Hi, next project: a folding multirotor drone that sprays crops. The buyer is a farm machinery brand that sells through dealers to spraying contractors and co-ops. We build it for them under contract, 30,000 a year. Their customers work wet fields and hillsides where a tractor can't go, and they land every few minutes to refill and change the battery.

It carries 40 litres and stays up for seven minutes with a full tank. Later a 50 kg granule spreader will take the tank's place, at 101 kg all up, so leave lift for that. If one motor stops on a full tank, it must still land under control. Spray at least 10 litres a minute, with droplets that the pilot can change in flight from 120 to 300 microns. Ready to fly, it must stay under 3.5 m each way, because it starts from farm tracks. Folded, it goes into a pickup bed: 1.5 by 1.5 m, and 1 m high. One person in gloves folds it without tools and never pulls harder than 100 N, and it mustn't tip over on a 10 degree slope meanwhile. Two people lift it, so 55 kg at most with its battery. It has to take the pack that the dealers already charge: 52.2 V, 30 Ah, 345 A at most, 12 kg, 316 x 130 mm and 252 mm deep, under a head 344 mm wide, with its socket under the back of the head and a notch in each side. Pesticide gets everywhere and they hose it down daily, so the electronics should hold IPX6K.

Build cost: aim for 4,500 dollars without the battery. The plant is a normal one for this trade: plastics of all kinds, casting, pressing, machining, tube and profile work, welding, coating and board assembly, plus the usual suppliers of composites, motors, bearings, rubber, springs and forgings.

**Design reasoning**

**What a full tank asks of the rotors**

With 50 kg of aircraft and 40 kg of liquid, take-off is 90 kg, or 883 N. The spreader makes it 991 N. I want about a third more than that for gusts and climbing, so the rotors must give 1,340 N together.

The battery sets the other limit. It holds 52.2 V x 30 Ah = 1.57 kWh. Seven minutes at 11 kW use 1.3 kWh, so hover may not cost much more than 11 kW. That calls for large, slow rotors.

**Four arms with two rotors each**

Four single rotors are the simplest layout, but when one motor stops, a whole corner stops lifting. Eight separate rotors survive that. In a ring inside 3.5 m they can be 1.02 m across and sweep 6.5 m², but they need eight arms, eight hinges and eight latches to pay for and to fold.

I put two rotors of 1,372 mm (54 inches) on one axis at the end of each of four arms. They sweep 5.9 m², about 10% less, with half the arms. In hover each pair carries 221 N, which ideally takes 1.74 kW, or 7 kW in all. At 65% efficiency that is 10.7 kW.

If one rotor of a pair stops, the other must carry the corner. A rotor that gives 200 N on 2.25 kW gives about 290 N on its motor's full 4 kW, since lift goes with power to the two thirds. That covers the 221 N.

**Arms that pass each other**

The hinge pins stand 450 mm apart across and 492 mm lengthwise, and a rotor axis is 765 mm out along its arm. Arms that long overlap when they fold along the body, so at one height they would collide. The rear arms therefore lie 205 mm higher. Each motor pod ends up beyond the other arm's hinge, so the pods never have to pass. The front pair folds first, because the spray lances under the rear arms would be in its way otherwise.

A pair's full lift of 335 N bends the arm. At the mouth of the root, 680 mm from the rotors, a 45 x 41 mm carbon tube sees 335 x 680 / 2,781 mm³ = 82 MPa in its plain wall. The 4.1 mm pin holes, 12 mm further in and near the top and bottom, raise that about threefold at their edges, and about fourfold in the rear tubes, where they run together in pairs. The tube's layup must be chosen for this and pass a fatigue test with its holes. At the hinge the moment is 256 N m. The frame holds the root between two cheeks whose middles are 64.5 mm apart, so each takes about 4 kN.

**A latch that gloves can work**

A screwed collar would hold the arm too, but it needs many turns and collects dirt. I use a lever and a rod as a toggle. Shut, the rod's pin lies 3 mm past the line through the lever's pivot, so the rod's own pull keeps the lever closed. The root's end face presses on a hardened 10 mm pin in the frame.

Two nuts set the preload. I estimate 3.5 kN in the rod for 90 N at the lever, still to be tested. The rod acts 70 mm from the hinge, so the arm's tip can take about 320 N sideways before the stop opens. The M6 rod sees 3,500 / 20.1 = 174 MPa. Bronze plates in the hinge give an even drag while the arm swings.

**Motors without gears**

At hover speed, about 1,300 rpm, 11 kW shared by eight is 10 N m each. The motor kit is rated for 19 N m, so no gearbox is needed. The battery's current limits lift before the motors do. Each bell runs on two 6004 bearings, 40 mm apart, on a fixed steel spindle.

The lower motor hangs on a 36 mm riser. Its blade tips, which rise 23 mm, then have about 85 mm of air under the tube; without the riser it would be 49 mm.

We need 480,000 blades a year. Laid-up carbon would be stiffer, but it doesn't fit the cost aim, so the blades are moulded in 30% glass-filled nylon. Their thickest point lies close to the leading edge, against twist and flutter. Each turns on one bolt, over a steel bush, so that the bolt can be tight while a wave washer sets the friction.

**From the tank to the droplets**

A pressure nozzle's droplets depend largely on its orifice, which nobody can change in flight. A spinning disc's depend on its speed. For a 64 mm disc at 12,000 rpm the usual formula gives about 100 microns with water, and 300 at a third of that speed. Two discs hang under the rear rotors.

Blades sweep everything within 686 mm of the axis, so the way down is through the hub. The spindles are hollow, with a 13 mm bore. The lance's adapter narrows it to 11 mm, which still passes an 8 mm hose and the disc motor's three leads.

Two pumps of 6 litres a minute feed one disc each. They drive their impellers by magnets through a closed can, because a shaft seal would wear in gritty pesticide. The tank is blow-moulded HDPE, 3 mm thick, with about 42 litres inside. It rests on three 50 kg load cells and lifts straight out.

**Frame and pieces at 30,000 a year**

Two die-cast A380 crossbeams carry the hinges, and each is closed by a 4 mm aluminium plate that forms the second cheek. Extruded tubes join them, with screw ports in their section. Casting asks for draft, so the carbon tubes' seats are cored and then bored.

One arm root and one motor base serve all four corners, and one moulding makes both halves of every controller housing. This saves tools. The nose and tail covers are ASA, which stands sunlight. The carbon tubes are bought, cut and drilled. The landing hoops are bent from aluminium tube, 25 x 1.5 mm.

**Wiring and wash-down**

Each arm's power and signal cables run inside its tube, with three loose turns as slack for folding. Two speed controllers sit just inboard of each motor pair, so the phase leads stay short. Their boards are potted in finned cases.

Air must reach the modules in the nose, so spray gets in as well, and the tray has 4 mm drains. A conformal coat alone would miss IPX6K on the two distribution boards, so they are potted up to their sockets. The compound fills each carrier to its 12 mm rim. Over the power board it lies 12 - 5 - 3.2 = 3.8 mm deep, and over the cable board 5 mm. A dam round each module's plug keeps it out, with a bead of silicone on the dams and screw bosses. About 180 cm³ at 1.6 g/cm³ add 0.3 kg.

The battery's weight presses a lip seal on its plug down to 1 mm. It seals only with the battery in.

**Assembly and service**

The frame is built first, around the power board. The arms come complete with stators, controllers and latches, and bolt in between their friction plates. Then follow rotors, landing gear, nose and tail, blades, lances, tank and battery. The lance adapters must go in before the blade clamps, which cover their lock nuts. To lift the tank, one pulls out two hoses and a lead. An arm comes off at two bolts, once its leg fixing, its cables and, at the rear, its hose are free.

**Check against the brief**

- 40 litres: met, with about 42 inside.
- Lift for 101 kg: to be tested. At 65% efficiency the battery's 18 kW give about 1,250 N against 991 N, a quarter more and not the third that I want. For the third, the rotors must be 11% larger, since (1,340 / 1,250)^1.5 = 1.11, on longer arms that also open at other angles, or the width passes 3.5 m; the open and folded sizes then have to be worked out again.
- Seven minutes: to be tested. 7.2 minutes at 11 kW use 1.32 kWh, 84% of the pack.
- Landing with one motor stopped: to be tested.
- 10 litres a minute: the pumps are sized for 12, to be tested.
- 120 to 300 microns: to be tested with real mixtures at 5 litres a minute from each disc. The formula holds for small flows only; if the droplets come out too coarse, the discs must be larger.
- Under 3.5 m open: met with the 1,372 mm rotors only, 3.18 m wide and 2.8 m long over the turning blades.
- Folded size: met with the 1,372 mm rotors only, about 1.2 x 1.2 x 0.85 m over the blades.
- 55 kg: met with the 1,372 mm rotors only, at 50.3 kg with the potting. Larger rotors and longer arms and hoops add to that, so it must be weighed again.
- Folding without tools: met. The 100 N limit is to be tested.
- Standing on 10 degrees: missed with the rear pair folded first and the battery out, when I expect it to tip onto its nose; to be tested with the front pair folded first. The landing hoops must reach further forward, until it stands in either order; how far has to be worked out from the centre of gravity.
- The dealers' pack: its body fits, with 0.6 mm of play on each side. The exact places of its socket and notches, and the form of its contacts, are assumed; I must get them from the buyer before release.
- IPX6K: to be tested for the potted speed controllers and distribution boards, the battery plug's lip seal and the glued joint of the top radar's radome. Missed by the plug with the battery out, so it needs a rubber cap for the wash. The radars, cameras, load cells and RTK receiver are bought to it. The sealed modules, rotor and disc motors, lamps, sockets, spray adapter, arm detectors, level switch, flowmeter, pump drives and antennas aren't specified to it yet, and must be. The boards' heat under the potting is to be tested too.
- 4,500 dollars: not costed yet, which must be done before release. Moulded blades, shared arm pieces and plain bought tubes serve it.

Other trade-offs: the glass-filled blades may flex more than I like near 2,000 rpm, and the level switch reports empty with about 0.4 litres left. A blade that breaks or strikes the arm can injure, so soaked blades must pass an overspeed test at full lift, clear of the arm. If they break, they must be moulded in dearer carbon-filled nylon, and if they come too near the arm, the lower motors must hang lower; either way they must then pass the same test.

The larger rotors, the longer arms and hoops, the plug's cap and the missing wash-down ratings aren't in the model that follows. I can't release it until they are, and until the blades and the arm tubes have passed their tests.

design.py (build123d, millimetres) builds the pieces and their assembly, and ends with product, the parts list, where each made piece names the folder of its shop programs. Its other words: bodies: what moves as one, the first standing still; joins: how the copies of a body hold; joints: a tree, each at 0 in the pose drawn; stops: copies that meet at the end of a range; loops: pins that close a linkage; followers: pushed along until they touch; cables: drawn only; order: each copy with the way it comes from, and how far; show: about six seconds of the product at work; carries: the load of its use; yearly: how many are made in a year; spec: the ratings, loads, sizes and flows of such a product; drives: what moves each axis; tools: tool points with their payload; balances: it walks, flies, swims or balances. Part 1 of 4:

FILE: design.py
"""Folding coaxial spraying drone: eight 54 inch rotors on four arms, 40 litre tank, two spinning-disc atomizers."""
import functools
import math
from collections import defaultdict

from build123d import *


# ---- Layout. Body axes: x across, y to the tail, z along the hinge pins; origin between the front hinges.
BODY_Y, BODY_Z, BODY_TILT = -300, 476, 6  # the hinge pins lean back
HINGE_X = 225
REAR_Y, REAR_Z = 492, 205  # the rear arms lie higher, so that the arms fold past each other
SWEEP = {"front": 27, "rear": 42}  # open arm, from abeam
ROLL = {"front": 13, "rear": 5}  # rotor axis about the arm tube
FOLDED = 88  # folded arm, from abeam
ARM, ARM_OFF = 765, 32  # hinge pin to rotor axis, along and across the tube
TUBE_D, TUBE_BORE, TUBE_FROM, TUBE_PAST = 45, 41, -8, 30
BOND = 0.1  # play in a bonded seat, on the diameter
CAST_DRAFT, MOULD_DRAFT = 1.5, 1

# ---- End frames: channels with the floor at +z and a plate at -z; +y points to the middle of the aircraft.
CLEVIS, FLOOR, PLATE, FRAME_WALL, PAD_WALL = 30, 5, 4, 3, 7
POCKET_X, POCKET = 128, 2  # the floor is thinner between the hinges
WALL_IN = {"front": 22, "rear": 5}
WALL_OUT = {"front": -42, "rear": -88}
WALL_END, PAD_X0, PAD_X1, FIN_Y = 135, 181, 217, 14
LUG_D, LUG_H, LUGS_OUT, LUGS_IN = 10, 7, (-115, -45, 45, 115), (-125, 125)
PAD_LUG, PAD_LUG_D, PAD_LUG_H = (175, 38), 12, 12  # the plate is screwed to each side of a pad
NOTCH = 72  # half width of the battery plug's way in the rear frame
TONGUE_Y, SEAT_H, SEAT_D, LEAD_CLIP, LEAD_CLIP_OFF = 36, 4, 10, (20, -20), 10
HOSE_HOLE, GROMMET = (140, 13), (15, 20, 25, 3, 2)  # grommet: bore, hole, flange, panel, flange's thickness
SIDE_X, SIDE_W, SIDE_H, SIDE_WALL, SIDE_SLOPE, SIDE_Y = 200, 30, 50, 2, 26, 40
SIDE_PORTS, PORT_D, PORT_BOSS, SIDE_WINDOW, WINDOW_BUSH = (8, 19), 4.2, 8.4, 25, 1.2
CROSS_Y, CROSS_W, CROSS_H, CROSS_PORT, CROSS_RIB = 288, 30, 20, 7.5, 6
CLIP_Y, CLIP_WIDE, CLIP_WALL, CLIP_MOUTH = 150, 24, 6, 40
CORNER_REACH, CORNER_H, CORNER_PLAY = 83, 54, 0.5  # tank guides: their screws, from the middle of the tank
GUIDE_Y, GUIDE_TOP, GUIDE_H, GUIDE_SCREWS, GUIDE_PLAY = 379, 195, 90, 35, 0.6
DETENT_DROP, DETENT_D, DETENT_L, DETENT_BALL, DETENT_STROKE = 73, 10, 23, 6, 2  # ball plunger M10 x 23

# ---- Hinge and toggle latch, along and across the arm from the hinge pin.
ROOT_FACE, ROOT_END, ROOT_D, ROOT_H, EAR_IN, EAR_R, ROOT_PIN = -14, 85, 52, 29, 24, 12, 73
EAR_TIP, FOLD_STOP = (56, ARM_OFF - 14, 6), 39
FRICTION_T = CLEVIS - ROOT_H
HINGE_HOLE, ROD_HOLE = 8.1, 6.1
LEVER_AT, ROD_AT, STOP_AT, STOP_D, STOP_LONG = (45, 70), (-18, 70), (-19, 50), 10, 70
LEVER_PIN, LEVER_LONG, LEVER_H, LEVER_IN, LEVER_FOOT = (70, -3), 131, 23.2, 16, 127  # the pin lies 3 past centre
LEVER_REST = 60.8
BARREL_D, BARREL_FLAT, NUT_SEAT, ROD_LONG = 14, 5, 13, 135
BUSH_D, LEVER_BUSH, LEVER_LEG, EYE_D, EYE_H, EYE_STEM, ROD_IN = 10, 6, 10, 19, CLEVIS - 0.2, 24, 12
PIN_BOSS = 28  # a screw through this boss pins the carbon tube
DETECTOR_OFF, TARGET_Z, TARGET_D, TARGET_L = 12, 26.5, 2, 3  # a magnet in the ear's end face works the arm detector

# ---- Landing gear.
LEG_D, LEG_WALL, LEG_BEND, LEG_SHARE, SKID_X = 25, 1.5, 75, 0.45, 226
FIXING_T, FIXING_H, FIXING_D, FIXING_BOLT = 5, 45, 33, 28
KNEE = {"front": -130, "rear": 0}
TIE_X, HOSE_D, LINK_D = 85, 8, 6
HEEL_Y = 900  # meant to stand on a 10 degree slope without its battery, with the front arms folded and the rear ones open; to be tested
BAR_X, BAR_D, BAR_FLAT, BAR_DRAIN = 213, 20, 28, 3
SLEEVE_D, LEG_SLEEVE = 8, 23  # sleeves keep bolts from crushing a tube

# ---- Motor pod: x outward along the tube, z along the rotor axis.
BASE_D, BASE_FROM, BASE_END, BASE_H, BASE_PIN, PILOT_D = 51, -45, 35, 28, -34, 24
DROP = {1: 0, -1: 36}  # the lower motor hangs further from the tube, so that its coning blades clear the arm
MOTOR_SCREWS = [(x, y) for x in (-12, 12) for y in (-27, 27)]
GUARD_SCREWS, GUARD_LUG, GUARD_POST = [(-46, -57), (-46, 57), (78, 0)], 8, {1: 0, -1: 35}
STATOR_D, STATOR_BORE, STATOR_Z, STATOR_H = 100, 76, 38, 33
CARRIER_D, CARRIER_T, CARRIER_WALL = 80, 4, 3
SPINDLE_D, SPINDLE_BORE, SPINDLE_TOP, SPINDLE_HEAD, SPINDLE_PRESS = 20.01, 13, 101, 3, 19.96
BEARING_BORE, BEARING_D, BEARING_W, BEARING_RACE, BEARINGS_Z = 20, 42, 12, 27, (44, 84)  # 6004
CLIP_GROOVE, CLIP_SLOT, CIRCLIP_T = 19, 1.3, 1.2  # DIN 471 20 x 1.2
BEARING_SEAT, SPACER_BORE, SPACER_D = 41.98, 38, 41.9
MAGNET_BORE, MAGNET_D = 101, 112
BELL_D, BELL_Z, BELL_T, SKIRT_Z, HUB_D, HUB_Z, HUB_TOP, HUB_LIP = 117, 76, 4, 68, 49, 41.5, 100, 36
BOLT_R, BOSS_D, BOSS_TOP, GASKET_T, GASKET_D = 40, 21, 92, 0.5, 27
BLADE_T, BLADE_EYE, BLADE_HOLE = 12, 30, 12.2
BLADE_BUSH, WAVE_GAP = 12, 0.7  # the bolt clamps a bush, and a wave washer, drawn flat, presses the blade
BLADE_Z = BOSS_TOP + GASKET_T + BLADE_T / 2
CLAMP_Z, CLAMP_T, CLAMP_D, CLAMP_BORE, CLAMP_TOP = BOSS_TOP + 2 * GASKET_T + BLADE_T + WAVE_GAP, 5, 60, 34, 114
COVER_D, COVER_Z, COVER_TOP, COVER_WALL, COVER_SCREW = 124, 72, 88, 1.8, 42
# blade from its pivot: station, leading edge, trailing edge, thickness, pitch, rise
BLADE = [(0, 14, -14, 11, 0, 0), (30, 16, -17, 10.5, 2, 0), (80, 21, -28, 8, 13, 0), (150, 27, -44, 5.4, 19, 1), (220, 29, -50, 5.4, 18, 3),
         (300, 28, -46, 5.4, 15, 6), (420, 25, -35, 5.4, 12, 11), (540, 21, -26, 5.2, 10, 17), (615, 19, -21, 4.6, 9, 21), (646, 17, -17, 3.8, 8, 23)]
# its aerofoil, thickest near the leading edge against twist and flutter: share of the chord, share of the thickness
FOIL, BLADE_LAND = {0.01: 0.26, 0.05: 0.72, 0.14: 1, 0.4: 0.88, 0.75: 0.33, 0.99: 0.03}, 0.5
BLADE_SKIN, BLADE_POCKETS = 4, [[(4, 2.1), (4, 9.3), (80, 15), (170, 20), (170, 2.1)], [(4, -2.1), (170, -2.1), (170, -24), (80, -19), (4, -9.6)]]
BLADE_FOLD = (98, 98)  # toward the trailing and the leading edge, until the shank meets the hub
GUARD_R, GUARD_NOSE, GUARD_NOSE_R, GUARD_H, GUARD_MOUTH, GUARD_WALL = 82, 100, 34, 48, 60, 2.2
HOUSING_FROM, HOUSING_TO, HOUSING_W, HOUSING_H, HOUSING_WALL, HOUSING_PEG = -164, -60, 75, 36, 2.4, -110
VENTS_X, VENT_Y, VENT_L, VENT_W = (-95, -83, -71), 26, 26, 5.5
LEAD_SLOT = (-146, -128, 7)  # from, to, half width: the way from the tube to the controllers
ESC_X, ESC_Y, ESC_L, ESC_W, ESC_H, ESC_FIN, ESC_WALL = -110, 33, 92, 50, 19, 14, 2.2
ESC_PAD, ESC_PAD_Z, ESC_SCREW, ESC_BOARD, ESC_SEAT, ESC_SWITCHES = 30, 15, 28, (85, 43), 2, (11, 19.5)
LANCE_D, LANCE_WALL, LANCE_KNEE, LANCE_ANGLE, LANCE_BEND, LANCE_LEG = 20, 1.5, 185, 24, 90, 112
ADAPTER_D, ADAPTER_THREAD, ADAPTER_LONG, ADAPTER_SEAT, ADAPTER_BORE, ADAPTER_IN = 25, 16, 32, 25, 11, 16
ATOMIZER_D, ATOMIZER_H, ATOMIZER_SOCKET, ATOMIZER_WALL, ATOMIZER_SCREW, DISC_D, DISC_Z = 54, 40, 22, 2.4, 17, 64, 50
DISC_HUB, DISC_FEED = 9, 3  # the hub lies under the dish, and the shaft's outlets inside it

# ---- Tank.
TANK_W, TANK_FRONT, TANK_BACK, TANK_TOP, TANK_DEEP, DECK_SLOPE = 202, -8, 305, 222, 161, 20
BELLY_W, BELLY_FRONT, BELLY_BACK, BELLY_CORNER, BELLY_Z, SUMP_Z, SUMP_Y, SUMP = 178, 62, 268, 24, -170, -315, 165, (50, 42)
FUNNEL_Z, LEVEL_H = BELLY_Z - 40, 25  # the front and rear walls slope from here; the empty-level switch, over the sump's floor
TANK_WALL, TANK_R, TANK_CORNER = 3, 10, 2
GROOVE_W, GROOVE_FROM, GROOVE_DEEP = 46, 112, 22
NECK_X, NECK_Y, NECK_D, NECK_H, NECK_PITCH, OUTLET_D = 125, 192, 96, 30, 6, 24
THREAD_Z, THREAD_TURNS, THREAD_H, THREAD_ROOT, THREAD_CREST, CAP_LUG, CAP_PLAY = 20, 1.25, 2, 3, 2.2, (10, 2.4), 0.4
CAP_D, CAP_H, CAP_WALL, STRAINER_RIM = 126, 24, 2.8, 1.5
SEAL_T, CAP_SEAL, VENT_HOLE = 2.5, 2, 6  # the seals over and under the strainer's rim, free and squeezed
CELL_H, CELL_L, CELL_W, CELL_SCREW, CELL_X, CELL_FRONT, CELL_SPACER = 26, 64, 20, 24, 120, 9, 40
PUMP_DROP, VOLUTE_X, VOLUTE_FACE, VOLUTE_D, VOLUTE_BORE, PUMP_EAR, PUMP_OUT = 52, 40, 56, 53, 42, 32, (49, 14)
CAN_T, CAN_D, CAN_BORE, CAN_DEEP, IMPELLER_D, PUMP_PIN = 3, 26, 23, 24, 36, 4
METER_Z, METER_SCREW, STEM_END = -29, 24, 42
BATTERY_W, BATTERY_L, BATTERY_H, BATTERY_HEAD = 316, 130, 252, 27

# ---- Nose and tail.
SHELL_WALL = 2.5
NOSE_W, NOSE_FRONT, NOSE_BACK, NOSE_SLOPE, NOSE_TOP, NOSE_KNEE = 208, -152, 48, 30, 76, -26
RIDGE_FRONT, RIDGE_BACK, RIDGE_LOW, RIDGE_HIGH, RIDGE_W = -210, -12, -3, 132, (50, 60)
NOSE_SCREWS = [(84, -59, 80), (82, -134, 35)]  # x, y, length of the standoff
RADAR_Y, RADAR_Z, RADAR_D, RADAR_BASE, RADAR_H, RADAR_SCREW, RADAR_FLOOR = -147, 10, 80, 72, 154, 33, 4
LAMP_X, LAMP_Y, LAMP, LAMP_LEAD = 133, -169, (104, 33, 36), 106
CAMERA_Y, CAMERA_Z, YOKE_FOOT, CAMERA_SCREWS = -188, 26, 4.5, [(-14, -6.5), (14, 6.5)]
TRAY_Y, TRAY, TRAY_LUGS = -114, (290, 102, 62), [(x, y) for x in (-151, 151) for y in (-25, 25)]
TRAY_VENTS, TRAY_VENT_PITCH, TRAY_VENT_W, TRAY_VENT_H, TRAY_VENT_Y = 13, 15, 7, 36, 40  # slots in the front and rear walls lead air over the modules' fins
DRAIN_D, DRAIN_X, TRAY_DRAIN_Y = 4, 100, 39  # what the vents let in runs out of the tray
HUB_BOARD, HUB_EARS, HUB_DROP = (228, 68), [(x, y) for x in (-126, 126) for y in (-31, 31)], 20
TAIL_W, TAIL_FRONT, TAIL_BACK, TAIL_H, DOME_AT, DOME_D = 198, 478, 608, 36, (160, 524), 44
SCOOP_W, SCOOP_Y = 156, 490  # the tail cover's front is set back between two horns
TAIL_SCREWS = [(x, y) for x in (-80, 80) for y in (515, 592)]
POWER_Y, POWER_EARS = 539, [(-134, 6), (134, 6), (-56, 68), (56, 68)]
POWER_OUTLINE = [(124, 0), (126, 18), (98, 40), (62, 46), (46, 58), (46, 72), (39, 79)]
BOARD_T, POWER_T, CARRIER_FLOOR, CARRIER_SEAT, CARRIER_RIM, INSERT = 2, 3.2, 2, 5, 12, 4  # potting fills the carriers to the rim
TAIL_RADAR_Y, TAIL_RADAR_SCREW = -66, 52

POSE = {("front", 1, 1): (69, 22, 8), ("front", 1, -1): (120, -1, 5), ("front", -1, 1): (45, -23, -31), ("front", -1, -1): (88, 2, -9),
        ("rear", 1, 1): (-55, -6, 10), ("rear", 1, -1): (55, 2, -3), ("rear", -1, 1): (110, -10, 4), ("rear", -1, -1): (12, 10, -7)}

STOW = {("front", 1): 0, ("front", -1): 29, ("rear", 1): 4, ("rear", -1): 18}  # folded blades, from their arm
ASIDE = 66  # the lower rear blades wait aside until all arms are folded

ENDS, SIDES = ("front", "rear"), (1, -1)
X, Y, Z = Vector(1, 0, 0), Vector(0, 1, 0), Vector(0, 0, 1)
UP, DOWN = (Align.CENTER, Align.CENTER, Align.MIN), (Align.CENTER, Align.CENTER, Align.MAX)
CUT = Mode.SUBTRACT
PITCH = {3: 0.5, 4: 0.7, 5: 0.8, 6: 1, 8: 1.25, 10: 1.5}


def sin(degrees):
    return math.sin(math.radians(degrees))


def cos(degrees):
    return math.cos(math.radians(degrees))


def tan(degrees):
    return math.tan(math.radians(degrees))


# ---------------------------------------------------------------- features


def mirrored(half):
    """A closed outline from its right half."""
    return [*half, *((-x, y) for x, y in reversed(half) if x)]


def outline(points, radius=0):
    """A flat face through points, with rounded corners."""
    face = Face(Wire.make_polygon([(x, y, 0) for x, y in points]))
    face = face if face.normal_at().Z > 0 else Face(Wire.make_polygon([(x, y, 0) for x, y in reversed(points)]))
    return face.fillet_2d(radius, face.vertices()) if radius else face


def belt(*discs):
    """The flat face that a belt round these discs (x, y, radius), listed anticlockwise, would enclose."""
    runs = []
    for (x0, y0, r0), (x1, y1, r1) in zip(discs, discs[1:] + discs[:1]):
        turn = math.atan2(y1 - y0, x1 - x0) - math.acos((r0 - r1) / math.hypot(x1 - x0, y1 - y0))
        out = Vector(math.cos(turn), math.sin(turn))
        runs.append((Vector(x0, y0) + out * r0, Vector(x1, y1) + out * r1))
    edges = []
    for (a, b), (c, _) in zip(runs, runs[1:] + runs[:1]):
        edges += [Edge.make_line(a, b), Edge.make_tangent_arc(b, (b - a).normalized(), c)]
    return Face(Wire(edges))


def pad(face, start, end, draft=0, mode=Mode.ADD, plane=Plane.XY):
    """Extrudes a flat face from one height on the plane to another; with draft it narrows on the way."""
    with BuildSketch(plane.offset(start)) as sketch:
        add(face)
    extrude(sketch.sketch, amount=end - start, taper=draft, mode=mode)


def block(x0, x1, y0, y1, radius=0):
    return outline([(x0, y0), (x1, y0), (x1, y1), (x0, y1)], radius)


def post(at, along, d, length, draft=0, mode=Mode.ADD):
    """A round boss or hole, d across where it starts; with draft it narrows on the way."""
    plane = Plane(Vector(at), z_dir=Vector(along))
    add(Solid.make_cone(d / 2, d / 2 - length * tan(draft), length, plane) if draft else Solid.make_cylinder(d / 2, length, plane), mode=mode)


def spun(profile, mode=Mode.ADD, plane=Plane.XY):
    """Revolves a profile of (radius, height) about the plane's normal."""
    with BuildSketch(Plane(plane.origin, x_dir=plane.x_dir, z_dir=-plane.y_dir)) as sketch:
        add(outline(profile))
    revolve(sketch.sketch, Axis(plane.origin, plane.z_dir), mode=mode)


def hole(at, along, d, depth, **more):
    """One line of a drilling plan; more: tap and tap_depth, or ream."""
    return {"at": tuple(Vector(at)), "along": tuple(Vector(along).normalized()), "d": d, "depth": depth, **more}


def tapped(at, along, size, length, past=3):
    return hole(at, along, round(size - PITCH[size], 1), length + past, tap=size, tap_depth=length)


def drill(plan):
    """Cuts the holes of a drilling plan, each ending in the drill's point."""
    for h in plan:
        d, plane = h.get("ream", h["d"]), Plane(Vector(h["at"]), z_dir=Vector(h["along"]))
        mouth = [(h["tap"] / 2, 0), (h["tap"] / 2, h["tap_depth"]), (d / 2, h["tap_depth"])] if "tap" in h else [(d / 2, 0)]
        spun([(0, 0), *mouth, (d / 2, h["depth"]), (0, h["depth"] + 0.3 * d)], CUT, plane)


def threads(plan):
    return [{"male": False, "d": h["tap"], "pitch": PITCH[h["tap"]], "from": list(h["at"]), "to": list(Vector(h["at"]) + Vector(h["along"]) * h["tap_depth"])} for h in plan if "tap" in h]


def facet(a, b, c, inside):
    """The plane through three points, as a point and its outward normal."""
    normal = (Vector(b) - Vector(a)).cross(Vector(c) - Vector(a)).normalized()
    return a, normal * (1 if normal.dot(Vector(a) - Vector(inside)) > 0 else -1)


def faceted(facets, inset=0, radius=0, sharp_below=None):
    """The convex body behind planes (point, outward normal), mirrored in x, drawn in by inset, with its edges rounded."""
    body = Solid.make_box(2000, 2000, 2000, Plane((-1000, -1000, -1000)))
    for point, normal in facets:
        point, normal = Vector(point), Vector(normal).normalized()
        for side in SIDES if abs(normal.X) > 1e-6 else (1,):
            out = Vector(side * normal.X, normal.Y, normal.Z)
            body = body.split(Plane(Vector(side * point.X, point.Y, point.Z) - out * inset, z_dir=out), Keep.BOTTOM)
    edges = [e for e in body.edges() if sharp_below is None or e.bounding_box().max.Z > sharp_below]
    return body.fillet(radius - inset, edges) if radius else body


def bent_path(points, radius):
    """A centre line through corner points, with bends of that radius."""
    points, edges = [Vector(p) for p in points], []
    here = points[0]
    for a, b, c in zip(points, points[1:], points[2:]):
        into, out = (b - a).normalized(), (c - b).normalized()
        reach = radius * tan(into.get_angle(out) / 2)
        edges += [Edge.make_line(here, b - into * reach), Edge.make_tangent_arc(b - into * reach, into, b + out * reach)]
        here = b + out * reach
    return Wire([*edges, Edge.make_line(here, points[-1])])


def bent_tube(points, radius, d, wall):
    path = bent_path(points, radius)
    with BuildSketch(Plane(Vector(points[0]), z_dir=Vector(points[1]) - Vector(points[0]))) as ring:
        Circle(d / 2)
        Circle(d / 2 - wall, mode=CUT)
    sweep(ring.sketch, path)


# ---------------------------------------------------------------- frame and landing gear

BODY = Pos(0, BODY_Y, BODY_Z) * Rot(-BODY_TILT, 0, 0)
END = {"front": Pos(0, 0, 0), "rear": Pos(0, REAR_Y, REAR_Z) * Rot(180, 0, 0)}  # each end frame in the body
SIDE_WAY, SIDE_UP = Vector(0, cos(SIDE_SLOPE), sin(SIDE_SLOPE)), Vector(0, -sin(SIDE_SLOPE), cos(SIDE_SLOPE))
SIDE_LONG = (REAR_Y - 2 * SIDE_Y) / cos(SIDE_SLOPE)
FRAME_TOP, PLATE_Z = CLEVIS + FLOOR, -CLEVIS - PLATE
CROSS_Z = TANK_TOP - TANK_DEEP + (CROSS_Y - TANK_FRONT) * tan(DECK_SLOPE) - CELL_H - CROSS_H / 2


def side_z(y):
    """Height of the side tube's centre line."""
    return REAR_Z / 2 + (y - REAR_Y / 2) * tan(SIDE_SLOPE)


def at_hinge(end, along, across, side=1):
    """A place given along and across the open arm, in the end frame."""
    return side * (HINGE_X + along * cos(SWEEP[end]) - across * sin(SWEEP[end])), -along * sin(SWEEP[end]) - across * cos(SWEEP[end])


def plate_screws(end):
    return [(x, WALL_OUT[end] - 4) for x in LUGS_OUT] + [(x, WALL_IN[end] + 4) for x in LUGS_IN]


def floor_seats(end):
    """Tapped bosses in the floor: load cell and cable clip in front; power board and tail radar behind."""
    if end == "front":
        return [(side * CELL_SCREW, CELL_FRONT) for side in SIDES] + [LEAD_CLIP]
    return [(x, REAR_Y - POWER_Y + y) for x, y in POWER_EARS] + [(side * TAIL_RADAR_SCREW, TAIL_RADAR_Y) for side in SIDES]


def side_ports(side):
    """Where the side tube's four screws pass the frame's pad."""
    return [Vector(side * SIDE_X + i * SIDE_PORTS[0], SIDE_Y, side_z(SIDE_Y)) + SIDE_UP * (k * SIDE_PORTS[1]) for i in SIDES for k in SIDES]


def cheek(end, side):
    """The cheek round the hinge bolt, the stop pin and the rod's bolt."""
    hinge, rod, tip = ((*at_hinge(end, *spot, side), r) for *spot, r in ((0, 0, 15), (*ROD_AT, 11), (16, 42, 9)))
    return belt(*[hinge, (side * 174, -8, 6), rod, tip][::side])


def pad_lugs(side):
    """The screws on both sides of a pad."""
    x, y, r = EAR_TIP
    edge = FOLDED - math.degrees(math.atan2(y, x) + math.asin((EAR_R - r) / math.hypot(x, y)))
    off = EAR_R - ROOT_H * tan(1.2) + PAD_LUG_D / 2
    return [(side * PAD_LUG[0], PAD_LUG[1]), (side * (HINGE_X + FOLD_STOP * cos(edge) - off * sin(edge)), FOLD_STOP * sin(edge) + off * cos(edge))]


def floor_pocket(end):
    return block(-POCKET_X, POCKET_X, WALL_OUT[end] + FRAME_WALL + 2, WALL_IN[end] - FRAME_WALL - (2 if end == "front" else 12), 4), CLEVIS, CLEVIS + POCKET, 10


def frame_holes(end):
    plan = [tapped((x, y, -CLEVIS), Z, 4, LUG_H + 1.5, 1) for x, y in plate_screws(end)]
    plan += [tapped((x, y, FRAME_TOP), -Z, 4, FLOOR + SEAT_H + 1.5, 1) for x, y in floor_seats(end)]
    for side in SIDES:
        plan += [tapped((x, y, -CLEVIS), Z, 6, PAD_LUG_H + 2, 1) for x, y in pad_lugs(side)]
        plan += [hole((*at_hinge(end, 0, 0, side), FRAME_TOP), -Z, HINGE_HOLE, FLOOR + 1), hole((*at_hinge(end, *ROD_AT, side), FRAME_TOP), -Z, ROD_HOLE, FLOOR + 1),
                 hole((*at_hinge(end, *STOP_AT, side), FRAME_TOP), -Z, STOP_D - 0.3, FLOOR + 2, ream=STOP_D - 0.03),
                 hole((side * SIDE_X, SIDE_Y, side_z(SIDE_Y)), -SIDE_WAY, SIDE_WINDOW, PAD_WALL + 0.5)]
        plan += [hole(p, -SIDE_WAY, 5.5, PAD_WALL + 0.5) for p in side_ports(side)]
        if end == "rear":
            plan += [hole((side * HOSE_HOLE[0], -HOSE_HOLE[1], FRAME_TOP), -Z, GROMMET[1], FLOOR + 1)]
    return plan


def channel(end, inset, top):
    """The frame's drafted outside (inset 0), or the room in it, which is open toward both arms."""
    y_in, y_out = WALL_IN[end] - inset, WALL_OUT[end] + inset
    pad_end = [(PAD_X0 + inset, y_in), (PAD_X0 + inset, 70), (PAD_X1 - inset, 70)]
    if inset:
        arm_end = [(PAD_X1 - inset, FIN_Y), (HINGE_X + 40, FIN_Y), (HINGE_X + 40, y_out - 30), (WALL_END, y_out - 30), (WALL_END, y_out)]
    else:
        arm_end = [(PAD_X1, 8), (WALL_END + 22, at_hinge(end, *ROD_AT)[1]), (WALL_END + 6, y_out)]
    with BuildPart() as body:
        pad(outline(mirrored(pad_end + arm_end), 2), -CLEVIS, top, CAST_DRAFT)
        split(bisect_by=Plane(Vector(0, SIDE_Y, side_z(SIDE_Y)) - SIDE_WAY * (inset * PAD_WALL / FRAME_WALL), z_dir=SIDE_WAY), keep=Keep.BOTTOM)
    return body.part


def frame_notch():
    return block(-NOTCH, NOTCH, WALL_IN["rear"] - 12, WALL_IN["rear"] + 12), -CLEVIS, CLEVIS, CAST_DRAFT


def make_frame(end, cast=False):
    """Die-cast crossbeam: its floor gives one cheek of each hinge, and two sloping pads take the side tubes."""
    with BuildPart() as frame:
        add(channel(end, 0, FRAME_TOP))
        for x, y in plate_screws(end):
            pad(belt((x, y, LUG_D / 2), (x, y - math.copysign(4, y), LUG_D / 2)), -CLEVIS, LUG_H - CLEVIS, 2)
        for side in SIDES:
            for (x, y), wall in zip(pad_lugs(side), (PAD_X0, PAD_X1)):
                pad(belt((x, y, PAD_LUG_D / 2), (side * wall, y, 3)), -CLEVIS, PAD_LUG_H - CLEVIS, 2)
                post((x, y, PAD_LUG_H - CLEVIS), -Z, 4.9, PAD_LUG_H, 2, CUT)
        add(channel(end, FRAME_WALL, CLEVIS), mode=CUT)
        pad(*floor_pocket(end), mode=CUT)
        for side in SIDES:
            pad(cheek(end, side), CLEVIS, FRAME_TOP, 3)
            if end == "rear":
                post((side * HOSE_HOLE[0], -HOSE_HOLE[1], FRAME_TOP), -Z, GROMMET[2] + 2.5, FLOOR - GROMMET[3], 4, CUT)
        if end == "rear":
            pad(*frame_notch(), mode=CUT)
            pad(block(3 - NOTCH, NOTCH - 3, -10, TONGUE_Y, 6), CLEVIS, FRAME_TOP, 3)  # under the battery plug
        for x, y in floor_seats(end):
            post((x, y, CLEVIS + POCKET), -Z, SEAT_D, SEAT_H + POCKET, 4)
        if not cast:
            drill(frame_holes(end))
    return frame.part


def plate_pierced(end):
    """Punched holes of a frame plate: x, y, diameter."""
    holes = [(x, y, 4.5) for x, y in plate_screws(end)]
    for side in SIDES:
        holes += [(*at_hinge(end, 0, 0, side), HINGE_HOLE), (*at_hinge(end, *ROD_AT, side), ROD_HOLE), (*at_hinge(end, *STOP_AT, side), STOP_D + 0.1)]
        holes += [(x, y, 6.4) for x, y in pad_lugs(side)]
    return holes


def detector_at(end, side):
    return at_hinge(end, ROOT_FACE - 15, DETECTOR_OFF, side)


def plate_holes(end):
    spots = [(*detector_at(end, side), 3) for side in SIDES]
    if end == "front":
        spots += [(side * x, y, 4) for x, y, _ in NOSE_SCREWS for side in SIDES] + [(x, TRAY_Y + y, 4) for x, y in HUB_EARS]
        spots += [(x, TRAY_Y + y, 3) for x, y in TRAY_LUGS] + [(x, CAMERA_Y - y, 3) for x, y in CAMERA_SCREWS]
    else:
        spots += [(x, REAR_Y - y, 3) for x, y in TAIL_SCREWS]
    plain = [(side * x, y) for side in SIDES for x, y in ((LAMP_X - 35, LAMP_Y), (LAMP_X + 35, LAMP_Y), (30, RIDGE_FRONT + 20)) if end == "front"]
    return [tapped((x, y, -CLEVIS), -Z, size, PLATE + 2, 1) for x, y, size in spots] + [hole((x, y, -CLEVIS), -Z, 3.4, PLATE + 1) for x, y in plain]


def plate_windows(end):
    if end == "rear":
        return [mirrored([(68, -14), (68, -30), (150, -30), (150, -52), (132, -78)])]
    tab = NOSE_SCREWS[1]
    return [mirrored([(116, -78), (116, -148), (tab[0] + 7, -148), (tab[0] + 7, tab[1] + 7), (tab[0] - 7, tab[1] + 7), (tab[0] - 7, -148), (48, -148), (48, -172)]), mirrored([(100, 8), (100, -28)])]


def plate_outline(end):
    inner = WALL_IN[end] + 11
    nose = [(190, -76), (190, -186), (62, -186), (56, RIDGE_FRONT + 2)]
    tail = [(186, -64), (150, REAR_Y - TAIL_BACK)]
    plug = [] if end == "front" else [(NOTCH, 1), (NOTCH, inner)]
    hinge = [(HINGE_X + 15, 14), (HINGE_X + 15, -14), at_hinge(end, 25, 46)]
    pads = [(PAD_LUG[0] - 8, inner), (PAD_LUG[0] - 8, 44), (PAD_X0, 52), (HINGE_X + 9, 52), (HINGE_X + 9, 22)]
    return mirrored([*plug, *pads, *hinge, *(nose if end == "front" else tail)])


def make_frame_plate(end, blank=False):
    """Closes the frame and gives the other cheek of each hinge."""
    with BuildPart() as plate:
        pad(outline(plate_outline(end), 4), PLATE_Z, -CLEVIS)
        for window in plate_windows(end):
            pad(outline(window, 4), PLATE_Z, -CLEVIS, mode=CUT)
        for x, y, d in plate_pierced(end):
            post((x, y, PLATE_Z), Z, d, PLATE, mode=CUT)
        if not blank:
            drill(plate_holes(end))
    return plate.part


def make_window_bush():
    """Guards the cables where they pass a pad."""
    r, w = SIDE_WINDOW / 2, WINDOW_BUSH
    with BuildPart() as bush:
        spun([(r - w, -1.5), (r + 0.9, -1.5), (r + 1, 0), (r, 0), (r - 0.1, PAD_WALL), (r + 0.35, PAD_WALL), (r - 0.3, PAD_WALL + 1.8), (r - w - 0.1, PAD_WALL + 1.8)])
    return bush.part


def profile(w, h, ports, rib=0):
    """Extruded box section with screw ports."""
    with BuildSketch() as room:
        RectangleRounded(w - 2 * SIDE_WALL, h - 2 * SIDE_WALL, 1.5)
        for x, y in ports:
            with Locations((x, y + math.copysign(5, y))):
                RectangleRounded(PORT_BOSS, PORT_BOSS + 10, PORT_BOSS / 2 - 0.1, mode=CUT)
            if abs(x) + PORT_BOSS > w / 2 - 1:
                with Locations((x + math.copysign(5, x), y + math.copysign(5, y))):
                    Rectangle(10, PORT_BOSS + 10, mode=CUT)
        if rib:  # thickens the top wall for screws
            with Locations((0, h / 2)):
                RectangleRounded(PORT_BOSS, 2 * rib, 1, mode=CUT)
    with BuildSketch() as section:
        RectangleRounded(w, h, 3)
        add(room.sketch.faces().sort_by(SortBy.AREA)[-1], mode=CUT)
        with Locations(*ports):
            Circle(PORT_D / 2, mode=CUT)
    return section.sketch.face()


def side_section():
    return profile(SIDE_W, SIDE_H, [(i * SIDE_PORTS[0], k * SIDE_PORTS[1]) for i in SIDES for k in SIDES])


def cross_section():
    return profile(CROSS_W, CROSS_H, [(i * CROSS_PORT, -4) for i in SIDES], CROSS_RIB)


def side_plane(side):
    return Plane((side * SIDE_X, REAR_Y / 2, REAR_Z / 2), x_dir=-X, z_dir=SIDE_WAY)


CLIP_SCREWS = SIDE_PORTS[1] / cos(SIDE_SLOPE)  # screws in the side tube's faces go into the ports' bosses


def screw_pair(y):
    return [(y, side_z(y) + k * CLIP_SCREWS) for k in SIDES]


def clip_screws():
    return screw_pair(CLIP_Y)


def cross_screws():
    return [(CROSS_Y + k * CROSS_PORT, CROSS_Z - 4) for k in SIDES]


def guide_screws():
    return [(GUIDE_Y + k * GUIDE_SCREWS, side_z(GUIDE_Y + k * GUIDE_SCREWS) - k * CLIP_SCREWS) for k in SIDES]


def side_tube_holes(side):
    """Arm clips outside; tank guides, battery guide and cross tube inside."""
    on = lambda face, y, z: (side_plane(0).to_local_coords(Vector(face * SIDE_W / 2, y, z)), X * face)
    plan = [tapped((i * SIDE_PORTS[0], k * SIDE_PORTS[1], e * SIDE_LONG / 2), -Z * e, 5, 21) for i in SIDES for k in SIDES for e in SIDES]
    plan += [tapped(*on(side, *spot), 4, 7.5, 1.5) for y in (CLIP_Y, REAR_Y - CLIP_Y) for spot in screw_pair(y)]
    plan += [tapped(*on(-side, *spot), 4, 7.5, 1.5) for spot in screw_pair(SUMP_Y - CORNER_REACH) + screw_pair(SUMP_Y + CORNER_REACH) + guide_screws()]
    return plan + [hole(*on(face, *spot), d, SIDE_WALL + 1) for spot in cross_screws() for face, d in ((side, SLEEVE_D + 0.1), (-side, 5.5))]


def make_side_tube(side):
    with BuildPart() as tube:
        pad(side_section(), -SIDE_LONG / 2, SIDE_LONG / 2)
        drill(side_tube_holes(side))
    return tube.part


CROSS_HALF = SIDE_X - SIDE_W / 2


def cross_tube_holes():
    plan = [tapped((i * CROSS_PORT, -4, e * CROSS_HALF), -Z * e, 5, 18) for i in SIDES for e in SIDES]
    return plan + [tapped((0, CROSS_H / 2, e * CELL_X + k * CELL_SCREW), -Y, 4, CROSS_RIB + 1.5, 1) for e in SIDES for k in SIDES]


def make_cross_tube():
    """Ties the side tubes behind the tank's belly and carries two load cells."""
    with BuildPart() as tube:
        pad(cross_section(), -CROSS_HALF, CROSS_HALF)
        drill(cross_tube_holes())
    return tube.part


BOLT_SPAN = math.hypot(*ROD_AT)


def leg_fixing_holes():
    return [hole((0, 0, FIXING_H), -Z, LEG_D - 0.5, FIXING_H + 3, ream=LEG_D + 0.03), hole((0, FIXING_D, FIXING_BOLT), -Y, 5.5, 2 * FIXING_D),
            hole((-LEG_SHARE * BOLT_SPAN, 0, FIXING_T), -Z, 8.5, FIXING_T + 1), hole(((1 - LEG_SHARE) * BOLT_SPAN, 0, FIXING_T), -Z, 6.6, FIXING_T + 1)]


def make_leg_fixing(cast=False):
    """A socket for the leg, on the hinge bolt and the rod's bolt."""
    with BuildPart() as fixing:
        pad(belt((-LEG_SHARE * BOLT_SPAN, 0, 11), (0, -0.5, 20), ((1 - LEG_SHARE) * BOLT_SPAN, 0, 10), (0, 0.5, 20)), 0, FIXING_T, 3)
        post((0, 0, 0), Z, FIXING_D + 1.5, FIXING_H, 1)
        for k in SIDES:  # flat seats for the cross bolt
            pad(block(-6, 6, *sorted((k * 13, k * (FIXING_D / 2 + 1.5)))), 0, FIXING_BOLT + 7, 0.9)
        post((0, 0, 0), Z, LEG_D - 0.7, FIXING_H, CAST_DRAFT, CUT)
        if not cast:
            drill(leg_fixing_holes())
    return fixing.part


def fixing_plane(end, side):
    """In the body: on the frame's underside, pointing down the leg."""
    z = PLATE_Z if end == "front" else FRAME_TOP
    hinge, rod = ((END[end] * Pos(*at_hinge(end, *spot, side), z)).position for spot in ((0, 0), ROD_AT))
    return Plane(hinge + (rod - hinge) * LEG_SHARE, x_dir=rod - hinge, z_dir=-Z)


def hoop_points(side):
    front, rear = (fixing_plane(end, side).origin for end in ENDS)
    foot = lambda y: Vector(side * SKID_X, y, (LEG_D / 2 - BODY_Z + y * sin(BODY_TILT)) / cos(BODY_TILT))
    return [front, Vector(front.X, front.Y, KNEE["front"]), foot(front.Y), foot(HEEL_Y), Vector(rear.X, rear.Y, KNEE["rear"]), rear]


def bar_plane(end, side):
    """Where a crossbar's bolt passes a leg; the normal points away from the tank."""
    points = hoop_points(side)
    knee, foot = (points[1], points[2]) if end == "front" else (points[4], points[3])
    out = X.cross(foot - knee).normalized() * (-1 if end == "front" else 1)
    return Plane(knee + (foot - knee) * ((side * BAR_X - knee.X) / (foot.X - knee.X)), x_dir=X, z_dir=out)


def hoop_holes(side):
    plan = []
    for end in ENDS:
        top, bar = fixing_plane(end, side), bar_plane(end, side)
        plan += [hole(top.from_local_coords((0, LEG_D / 2 + 1, FIXING_BOLT)), -top.y_dir, 5.5, LEG_D + 2), hole(bar.origin + bar.z_dir * (LEG_D / 2 + 1), -bar.z_dir, 5.5, 4),
                 hole(bar.origin - bar.z_dir * (LEG_D / 2 + 1), bar.z_dir, SLEEVE_D + 0.1, 4)]
    return plan


def make_landing_hoop(side):
    with BuildPart() as hoop:
        bent_tube(hoop_points(side), LEG_BEND, LEG_D, LEG_WALL)
        drill(hoop_holes(side))
    return hoop.part


BAR_HALF = BAR_X + BAR_FLAT / 2


def pressed(x, wide, high):
    """Section of a tube on its way to flat: two round ends and two shallow arcs; round where wide equals high."""
    r, run = high / 2, (wide - high) / 2
    arcs = [[Vector(x, k * (run + r * cos(a)), k * r * sin(a)) for a in (-75, 0, 75)] for k in SIDES]
    links = [[a[2], Vector(x, 0, k * r), b[0]] for k, a, b in ((1, *arcs), (-1, *arcs[::-1]))]
    return Face(Wire([Edge.make_three_point_arc(*points) for points in (arcs[0], links[0], arcs[1], links[1])]))


def make_crossbar():
    """Tube with both ends pressed flat and bolted to the legs."""
    wide, flat = math.pi * (BAR_D - LEG_WALL) / 2 + LEG_WALL, BAR_HALF - BAR_FLAT
    round_to = flat - 1.2 * BAR_D
    with BuildPart() as bar:
        for inset, mode in ((0, Mode.ADD), (LEG_WALL, CUT)):
            d, thin = BAR_D - 2 * inset, max(2 * (LEG_WALL - inset), 0.3)
            rows = [(round_to, d, d), (flat, wide - 2 * inset, thin)] + [(BAR_HALF, wide, thin)] * (not inset)
            loft([pressed(-x, *size) for x, *size in reversed(rows)] + [pressed(*row) for row in rows], ruled=True, mode=mode)
        for side in SIDES:
            post((side * BAR_X, 0, -BAR_D), Z, 5.5, 2 * BAR_D, mode=CUT)
        post((0, -BAR_D, 0), Y, BAR_DRAIN, 2 * BAR_D, mode=CUT)
    return bar.part


CLIP_X = HINGE_X + ARM_OFF / sin(FOLDED) + CLIP_Y / tan(FOLDED)
CLIP_FOOT = SIDE_X + SIDE_W / 2 - CLIP_X


def arm_clip_holes():
    return [hole((CLIP_FOOT, z, 0), X, 4.5, CLIP_WALL + 1) for _, z in clip_screws()]


def make_arm_clip(blank=False):
    """Springy jaw for a folded arm; origin on the tube's axis, z along it."""
    foot, r = CLIP_FOOT, TUBE_D / 2
    top = clip_screws()[0][1] + 8
    with BuildSketch() as shape:
        Circle(r + CLIP_WALL)
        add(outline([(foot, top), (foot, -4), (-r, -4), (-r, 1), (foot + CLIP_WALL, 1), (foot + CLIP_WALL, top)]))
        add(outline([(foot + 2, 29), (foot + 2, 23), (-r + 2, 12), (-r + 5, 17)]))
        for k in SIDES:  # lead-ins
            add(outline([(x, k * (CLIP_MOUTH / 2 + y)) for x, y in ((8, 0), (13, 0), (22, 4), (20, 9), (8, 6))]))
        Circle(r, mode=CUT)
        add(outline([(x, k * (CLIP_MOUTH / 2 + y)) for k in SIDES for x, y in ((0, 0), (13, 0), (40, 12))[::k]]), mode=CUT)
    with BuildPart() as clip:
        for k in SIDES:
            pad(shape.sketch, 0, k * CLIP_WIDE / 2, 0.6)
        if not blank:
            drill(arm_clip_holes())
    return clip.part


def make_tank_guide():
    """Takes one corner of the tank's belly. Origin on the side tube's face, z toward the tank, x toward its middle."""
    deep, corner = CROSS_HALF - BELLY_W - CORNER_PLAY, CORNER_REACH - (BELLY_BACK - BELLY_FRONT) / 2 + BELLY_CORNER - CORNER_PLAY * tan(22.5)
    with BuildPart() as guide:
        pad(block(corner - 17, corner + 22, -CORNER_H / 2, CORNER_H / 2, 2), 0, 3)
        for y in (-13, 0, 13):  # ribs
            pad(block(corner - 16, corner + 21, y - 1.6, y + 1.6), 3, deep + 14, MOULD_DRAFT)
        pad(outline([(corner + 30, deep), (corner, deep), (corner - 20, deep + 20), (corner + 30, deep + 20)]), -CORNER_H, CORNER_H, mode=CUT, plane=Plane.XZ)
        for k in SIDES:
            post((0, k * CLIP_SCREWS, 0), Z, 4.5, 3, mode=CUT)
    return guide.part


GUIDE_DEEP = CROSS_HALF - BATTERY_W / 2 - GUIDE_PLAY


def battery_guide_holes():
    return [tapped((0, -DETENT_DROP, 0), Z, DETENT_D, GUIDE_DEEP + 3, 1)]


def make_battery_guide(blank=False):
    """Ribbed channel on a side tube."""
    half, deep = BATTERY_L / 2 + GUIDE_PLAY, GUIDE_DEEP
    with BuildPart() as guide:
        pad(block(-half - 4, half + 4, -GUIDE_H, 0), 0, 3)
        for k in SIDES:
            pad(block(*sorted((k * half, k * (half + 4))), -GUIDE_H, 0), 3, deep + 14, MOULD_DRAFT)
            pad(block(k * 16 - 1.4, k * 16 + 1.4, -GUIDE_H + 1, -1), 3, deep, MOULD_DRAFT)
        for y in (-3, -GUIDE_H):
            pad(block(-half - 2, half + 2, y, y + 3), 3, deep, MOULD_DRAFT)
        for y, z in guide_screws():
            for k in SIDES:
                post((k * (y - GUIDE_Y), z - GUIDE_TOP, 0), Z, 4.5, 3, mode=CUT)
        post((0, -DETENT_DROP, 3), Z, 17, deep - 3, 0.6)  # holds the ball plunger
        post((0, -DETENT_DROP, deep), -Z, DETENT_D - 1.6, deep, 0.6, CUT)
        if not blank:
            drill(battery_guide_holes())
    return guide.part


# ---------------------------------------------------------------- hinge, latch and arm


def arm_root_holes():
    plan = [hole((0, 0, ROOT_H), -Z, HINGE_HOLE, 2 * ROOT_H + 1), hole((*LEVER_AT, ROOT_H), -Z, BUSH_D + 0.1, 2 * ROOT_H + 1), tapped((ROOT_PIN, ARM_OFF, PIN_BOSS), -Z, 4, 8, 1)]
    return plan + [hole((ROOT_FACE, DETECTOR_OFF, k * TARGET_Z), X, TARGET_D + BOND, TARGET_L) for k in SIDES]  # the magnet goes into the ear that lies on the plate


def ear_gap(way, reach=40):
    """The room between the two ears on one side of the sleeve."""
    root, mouth = ARM_OFF + way * 14, EAR_IN + reach * tan(2)
    return outline([(root, -EAR_IN), (root + way * reach, -mouth), (root + way * reach, mouth), (root, EAR_IN)])


def sleeve_bore(mouth, bottom, y, cast):
    """The seat of the carbon tube: cored with draft, then bored."""
    way = math.copysign(1, bottom - mouth)
    post((mouth, y, 0), X * way, TUBE_D - 0.5 if cast else TUBE_D + BOND, abs(bottom - mouth), 0.8 if cast else 0, CUT)
    if not cast:
        post((mouth, y, 0), X * way, TUBE_D + BOND + 1.2, 0.7, 45, CUT)


def make_arm_root(cast=False):
    """Sleeve for the tube, with two ears each for the hinge bolt and the lever. The same on all four arms."""
    ears = belt((0, 0, EAR_R), EAR_TIP, (58, ARM_OFF + 16, 6), (*LEVER_AT, 10), (ROOT_FACE, ARM_OFF + 20, 6), (ROOT_FACE, 12, 6))
    with BuildPart() as root:
        for k in SIDES:
            pad(ears, 0, k * ROOT_H, 1.2)
        for way in SIDES:
            pad(ear_gap(way), 2 * ROOT_FACE, ROOT_END, mode=CUT, plane=Plane.YZ)
        for k in SIDES:  # open over the sleeve, between the ears' webs
            pad(outline([(ARM_OFF + i * y, k * z) for i, y, z in ((1, 8.5, 15), (1, 9.5, 32), (-1, 9.5, 32), (-1, 8.5, 15))]), 2 * ROOT_FACE, ROOT_END, mode=CUT, plane=Plane.YZ)
        pad(belt((0, 0, 7.5), (0, 20, 8.5)), -EAR_IN - 2, EAR_IN + 2)  # the hinge bolt clamps through this post
        for k in SIDES:
            post((0, 0, k * ROOT_H), -Z * k, HINGE_HOLE - 0.4, ROOT_H, 1, CUT)
            pad(block(-4.5, 4.5, 8, ARM_OFF - 6, 2), k * ROOT_H, k * 6, 2, CUT)
        post((ROOT_FACE, ARM_OFF, 0), X, ROOT_D, ROOT_END - ROOT_FACE)
        post((ROOT_PIN, ARM_OFF, 0), Z, 11, PIN_BOSS, 2)
        for k in SIDES:  # the open lever's back comes to rest on these
            pad(block(ROOT_FACE + 1, ROOT_FACE + 7, *sorted((k * 18, k * (EAR_IN + 2)))), -ARM_OFF - 13, -LEVER_REST, 1.5, plane=Plane.XZ)
        split(bisect_by=Plane.YZ.offset(ROOT_FACE))
        sleeve_bore(ROOT_END, TUBE_FROM, ARM_OFF, cast)
        post((ROOT_FACE, ARM_OFF, 0), X, TUBE_BORE + 0.5, TUBE_FROM - ROOT_FACE, 5, CUT)  # cable way
        if not cast:
            drill(arm_root_holes())
    return root.part


FRICTION_DISCS = [(0, 0, 11), (18, 14, 5), (18, 38, 5), (-7, 38, 5)]


def make_friction_plate():
    """Lies between an ear and a cheek."""
    with BuildPart() as plate:
        pad(belt(*FRICTION_DISCS), 0, FRICTION_T)
        post((0, 0, 0), Z, HINGE_HOLE + 0.2, FRICTION_T, mode=CUT)
    return plate.part


def lever_holes():
    return [tapped((0, 0, k * LEVER_H), -Z * k, 5, LEVER_LEG + 2, 1) for k in SIDES] + [hole((*LEVER_PIN, LEVER_H), -Z, BARREL_D - 0.5, 2 * LEVER_H + 2, ream=BARREL_D)]


LEVER_BRIDGE, LEVER_BACK = LEVER_PIN[0] + 9, 5.5


def lever_pocket(reach=20):
    """The room for the rod and its nut, open toward the tube."""
    legs = [(LEVER_H - LEVER_LEG + 0.4, -20), (LEVER_H - LEVER_LEG + 0.4, 6), (LEVER_IN + 0.8, 12)]  # thicker at the pivot screws
    shape = mirrored([*legs, (LEVER_IN + 0.8, LEVER_BRIDGE + 6), (12, LEVER_FOOT - 2)])
    with BuildPart() as pocket:
        pad(outline([(y, x) for x, y in shape]), 20, -LEVER_BACK, 1.3, plane=Plane.XZ)
        pad(outline([(y, x) for x, y in mirrored([*legs, (LEVER_IN + 0.8, LEVER_BRIDGE + 0.8)])]), 20, -15, 1.3, plane=Plane.XZ)
        pad(outline([(y, x) for x, y in shape]), 20, reach + 1, plane=Plane.XZ)
    return pocket.part


def make_latch_lever(cast=False):
    """Forked toggle lever; origin on its pivot. Past centre its foot rests on the tube."""
    foot = ARM_OFF + TUBE_D / 2 - LEVER_AT[1]
    with BuildPart() as lever:
        for k in SIDES:
            pad(belt((0, 0, 8.5), (LEVER_FOOT - 1, foot + 4, 4), (LEVER_LONG - 4, 6, 4), (LEVER_BRIDGE, 4, 5.5)), 0, k * LEVER_H, 1.2)
        for k in SIDES:
            pad(outline([(LEVER_BRIDGE + 3, k * LEVER_H), (LEVER_LONG + 2, k * 14), (LEVER_LONG + 2, k * 30), (LEVER_BRIDGE + 3, k * 30)]), -20, 20, mode=CUT, plane=Plane.XZ)
        add(lever_pocket(), mode=CUT)
        for k in SIDES:
            post((0, 0, k * LEVER_H), -Z * k, 4.1, LEVER_LEG + 0.5, 2, CUT)
        if not cast:
            drill(lever_holes())
    return lever.part


def rod_shaft_holes():
    return [hole((BARREL_FLAT, 0, 0), -X, 6.2, 2 * BARREL_FLAT + 1)]


def make_rod_shaft():
    """Turns in the lever."""
    with BuildPart() as shaft:
        Cylinder(BARREL_D / 2 - 0.025, 2 * LEVER_H)
        chamfer(shaft.edges().filter_by(GeomType.CIRCLE), 0.5)
        for k in SIDES:  # seats of the nuts
            pad(block(*sorted((k * BARREL_FLAT, k * BARREL_D)), -BARREL_D, BARREL_D), -NUT_SEAT / 2, NUT_SEAT / 2, mode=CUT)
        drill(rod_shaft_holes())
    return shaft.part


def rod_eye_holes():
    return [hole((0, 0, EYE_H), -Z, BUSH_D + 0.1, 2 * EYE_H + 1), tapped((EYE_STEM, 0, 0), -X, 6, ROD_IN + 1.5, 1.6)]

def make_rod_eye(cast=False):
    """Fills the clevis, so that the rod's pull reaches its bolt next to the cheeks."""
    with BuildPart() as eye:
        for k in SIDES:
            post((0, 0, 0), Z * k, EYE_D, EYE_H, 1.2)
        post((0, 0, 0), X, 12, EYE_STEM)
        post((EYE_STEM, 0, 0), -X, 4.9, ROD_IN + 3, 2, CUT)
        for k in SIDES:
            post((0, 0, k * EYE_H), -Z * k, BUSH_D - 0.5, EYE_H, 1, CUT)
        if not cast:
            drill(rod_eye_holes())
    return eye.part


ANTENNA_X = HOUSING_FROM - 25


def make_arm_tube(end):
    """Carbon tube, cut and drilled; origin on the rotor axis. The root's pin hole sets the roll."""
    with BuildPart() as tube:
        post((TUBE_FROM - ARM, 0, 0), X, TUBE_D, ARM + TUBE_PAST - TUBE_FROM)
        post((TUBE_FROM - ARM, 0, 0), X, TUBE_BORE, ARM + TUBE_PAST - TUBE_FROM, mode=CUT)
        for x, d in ((0, 18), (BASE_PIN, 4.1), (HOUSING_PEG, 8.2)):
            post((x, 0, -TUBE_D), Z, d, 2 * TUBE_D, mode=CUT)
        if end == "front":
            post((ANTENNA_X, 0, 0), -Z, 6, TUBE_D, mode=CUT)
        for k in SIDES:  # one pin hole for each side of the aircraft
            post((ROOT_PIN - ARM, 0, 0), (0, k * sin(ROLL[end]), cos(ROLL[end])), 4.1, TUBE_D, mode=CUT)
            post((ROOT_PIN - ARM, 0, 0), (0, k * sin(ROLL[end]), -cos(ROLL[end])), 4.1, TUBE_D, mode=CUT)
        pad(belt(*[(x, 0, LEAD_SLOT[2]) for x in LEAD_SLOT[:2]]), -TUBE_D, TUBE_D, mode=CUT, plane=Plane.XZ)  # power leads
    return tube.part


def motor_base_holes():
    plan = [tapped((x, y, k * BASE_H), -Z * k, 5, 12) for x, y in MOTOR_SCREWS for k in SIDES]
    plan += [tapped((x, y, GUARD_LUG), -Z, 3, 2 * GUARD_LUG + 1.5, 1) for x, y in GUARD_SCREWS]
    return plan + [hole((0, 0, BASE_H), -Z, PILOT_D - 0.5, 2 * BASE_H + 2, ream=PILOT_D + 0.03), tapped((BASE_PIN, 0, -PIN_BOSS), Z, 4, 8, 1)]


def make_motor_base(cast=False):
    """Caps the tube."""
    r = BASE_D / 2
    with BuildPart() as base:
        spun([(0, BASE_FROM), (r, BASE_FROM), (r, BASE_END - 2), (r - 2, BASE_END), (0, BASE_END + 1)], plane=Plane.YZ)
        post((BASE_PIN, 0, 0), -Z, 11, PIN_BOSS, 2)
        for k in SIDES:
            post((0, 0, 0), Z * k, PILOT_D + 8, BASE_H, 1.2)
            for x, y in MOTOR_SCREWS:
                post((x, y, 0), Z * k, 11, BASE_H, 1.2)
            for x, y in GUARD_SCREWS:
                post((x, y, 0), Z * k, 8, GUARD_LUG, 2)
        for x, y in GUARD_SCREWS:
            pad(belt((x, y, 3), (-28 if y else BASE_END - 6, math.copysign(12, y) if y else 0, 13)), -2.3, 2.3)
        for x, y in MOTOR_SCREWS:
            for k in SIDES:
                post((x, y, k * BASE_H), -Z * k, 4, BASE_H, 1, CUT)
        sleeve_bore(BASE_FROM, TUBE_PAST, 0, cast)
        post((TUBE_PAST, 0, 0), X, TUBE_BORE, 2, 10, CUT)
        if not cast:
            drill(motor_base_holes())
    return base.part


def riser_section():
    with BuildSketch() as section:
        Circle(PILOT_D / 2 + 2.5)
        for x, y in MOTOR_SCREWS:
            add(belt((x, y, 1.5), (x / 3, y / 3, 1.5)))
        with Locations(*MOTOR_SCREWS):
            Circle(5)
            Circle(2.7, mode=CUT)
        Circle(PILOT_D / 2 - 0.25, mode=CUT)
    return section.sketch.face()


def riser_holes():
    return [hole((0, 0, DROP[-1] / 2), -Z, PILOT_D - 0.5, DROP[-1] + 2, ream=PILOT_D + 0.03)]


def make_motor_riser():
    """Extruded."""
    with BuildPart() as riser:
        pad(riser_section(), -DROP[-1] / 2, DROP[-1] / 2)
        drill(riser_holes())
    return riser.part


@functools.cache
def housing_body(inset):
    facets = [((0, 0, -20), -Z), ((0, 0, HOUSING_H), Z), ((0, HOUSING_FROM, 0), (0, -1, tan(3))), ((0, HOUSING_TO + 20, 0), Y), ((HOUSING_W, 0, 0), (1, 0, tan(3))),
              ((HOUSING_W - 18, HOUSING_FROM, 0), (14, -18, 24 * tan(4))), ((HOUSING_W - 17, 0, HOUSING_H), (11, 0, 16))]
    return faceted(facets, inset, 7, 0).rotate(Axis.Z, -90)


def esc_screws():
    return [(ESC_X + i * ESC_SCREW, k * (ESC_Y + ESC_PAD_Z)) for i in SIDES for k in SIDES]


def well(at, seat, top, d, wall, hole_d, inside):
    """A sunk seat for a screw head, hanging in a shell; inside is the shell's outer body."""
    add(Solid.make_cone(d / 2 + wall, d / 2 + wall + (top - seat + wall) * tan(1.5), top - seat + wall, Plane((*at, seat - wall))) & inside)
    post((*at, seat), Z, d, top - seat + 5, -1.5, CUT)
    post((*at, seat - wall), Z, hole_d, wall, mode=CUT)


def make_controller_housing():
    """Half of the vented box round two speed controllers; the other half is the same piece."""
    with BuildPart() as half:
        add(housing_body(0))
        add(housing_body(HOUSING_WALL), mode=CUT)
        split(bisect_by=Plane.XY)
        split(bisect_by=Plane((HOUSING_TO, 0, 0), z_dir=(1, 0, tan(1))), keep=Keep.BOTTOM)
        pad(belt((HOUSING_FROM + 30, 0, 11), (HOUSING_TO - 16, 0, 7)), HOUSING_H - 0.5, HOUSING_H + 1, 30)  # spine
        post((HOUSING_FROM - 1, 0, 0), X, TUBE_D + 0.1, 12, mode=CUT)
        post((HOUSING_PEG, 0, HOUSING_H - 1), -Z, 8.4, HOUSING_H - 1 - TUBE_BORE / 2, MOULD_DRAFT)  # peg into the tube
        post((HOUSING_PEG, 0, TUBE_BORE / 2), Z, 5, HOUSING_H - HOUSING_WALL - TUBE_BORE / 2, MOULD_DRAFT, CUT)
        for spot in esc_screws():
            well(spot, ESC_PAD + HOUSING_WALL, HOUSING_H - 0.5, 6.6, HOUSING_WALL, 3.4, housing_body(0))
        with BuildSketch(Plane.XY.offset(HOUSING_H)) as vents:
            with Locations(*[(x, k * VENT_Y) for x in VENTS_X for k in SIDES]):
                RectangleRounded(VENT_W, VENT_L, 1.5)
        extrude(vents.sketch, -HOUSING_WALL, mode=CUT)
    return half.part


@functools.cache
def guard_body(inset, level):
    corner = 14
    discs = [(HOUSING_TO + corner, corner - HOUSING_W, corner), (4, -20, GUARD_R - 20), (GUARD_NOSE - GUARD_NOSE_R, 0, GUARD_NOSE_R), (4, 20, GUARD_R - 20), (HOUSING_TO + corner, HOUSING_W - corner, corner)]
    with BuildPart() as body:
        pad(belt(*[(x, y, r - inset) for x, y, r in discs]), 0, GUARD_H + DROP[level] - inset, 2 if level > 0 else 1)
        fillet(body.edges().group_by(Axis.Z)[-1], 10 - inset)
    return body.part


GUARD_WAY = (44, 27)


def guard_way():
    return block(HOUSING_TO - 5, HOUSING_TO + 8, -GUARD_WAY[0], GUARD_WAY[0]), 0, GUARD_WAY[1], 3


def make_motor_guard(level):
    """Half of the bumper round a pair of motors."""
    top = GUARD_H + DROP[level]
    with BuildPart() as half:
        add(guard_body(0, level))
        add(guard_body(GUARD_WALL, level), mode=CUT)
        pad(*guard_way(), mode=CUT)  # tube and phase leads
        for spot in GUARD_SCREWS:
            well(spot, GUARD_LUG + GUARD_POST[level] + GUARD_WALL, top, 6.6, GUARD_WALL, 3.4, guard_body(0, level))
        post((0, 0, top + 1), -Z, 2 * GUARD_MOUTH - 3, 12, 0, CUT)
        pad(block(HOUSING_TO - 3, HOUSING_TO + 10, -18, 18), top + 1, top - 11, 2, CUT)  # the mouth opens toward the controllers
    return half.part


def esc_case_holes():
    return [tapped((i * ESC_SCREW, k * ESC_PAD, ESC_PAD_Z), -Y * k, 3, 4.5, 1.6) for i in SIDES for k in SIDES]


def esc_room(grow=0):
    return block(ESC_WALL - grow - ESC_L / 2, ESC_L / 2 - ESC_WALL + grow, ESC_WALL - grow - ESC_W / 2, ESC_W / 2 - ESC_WALL + grow, 2 + grow), 0, ESC_H - 2.5 + grow, 2.5
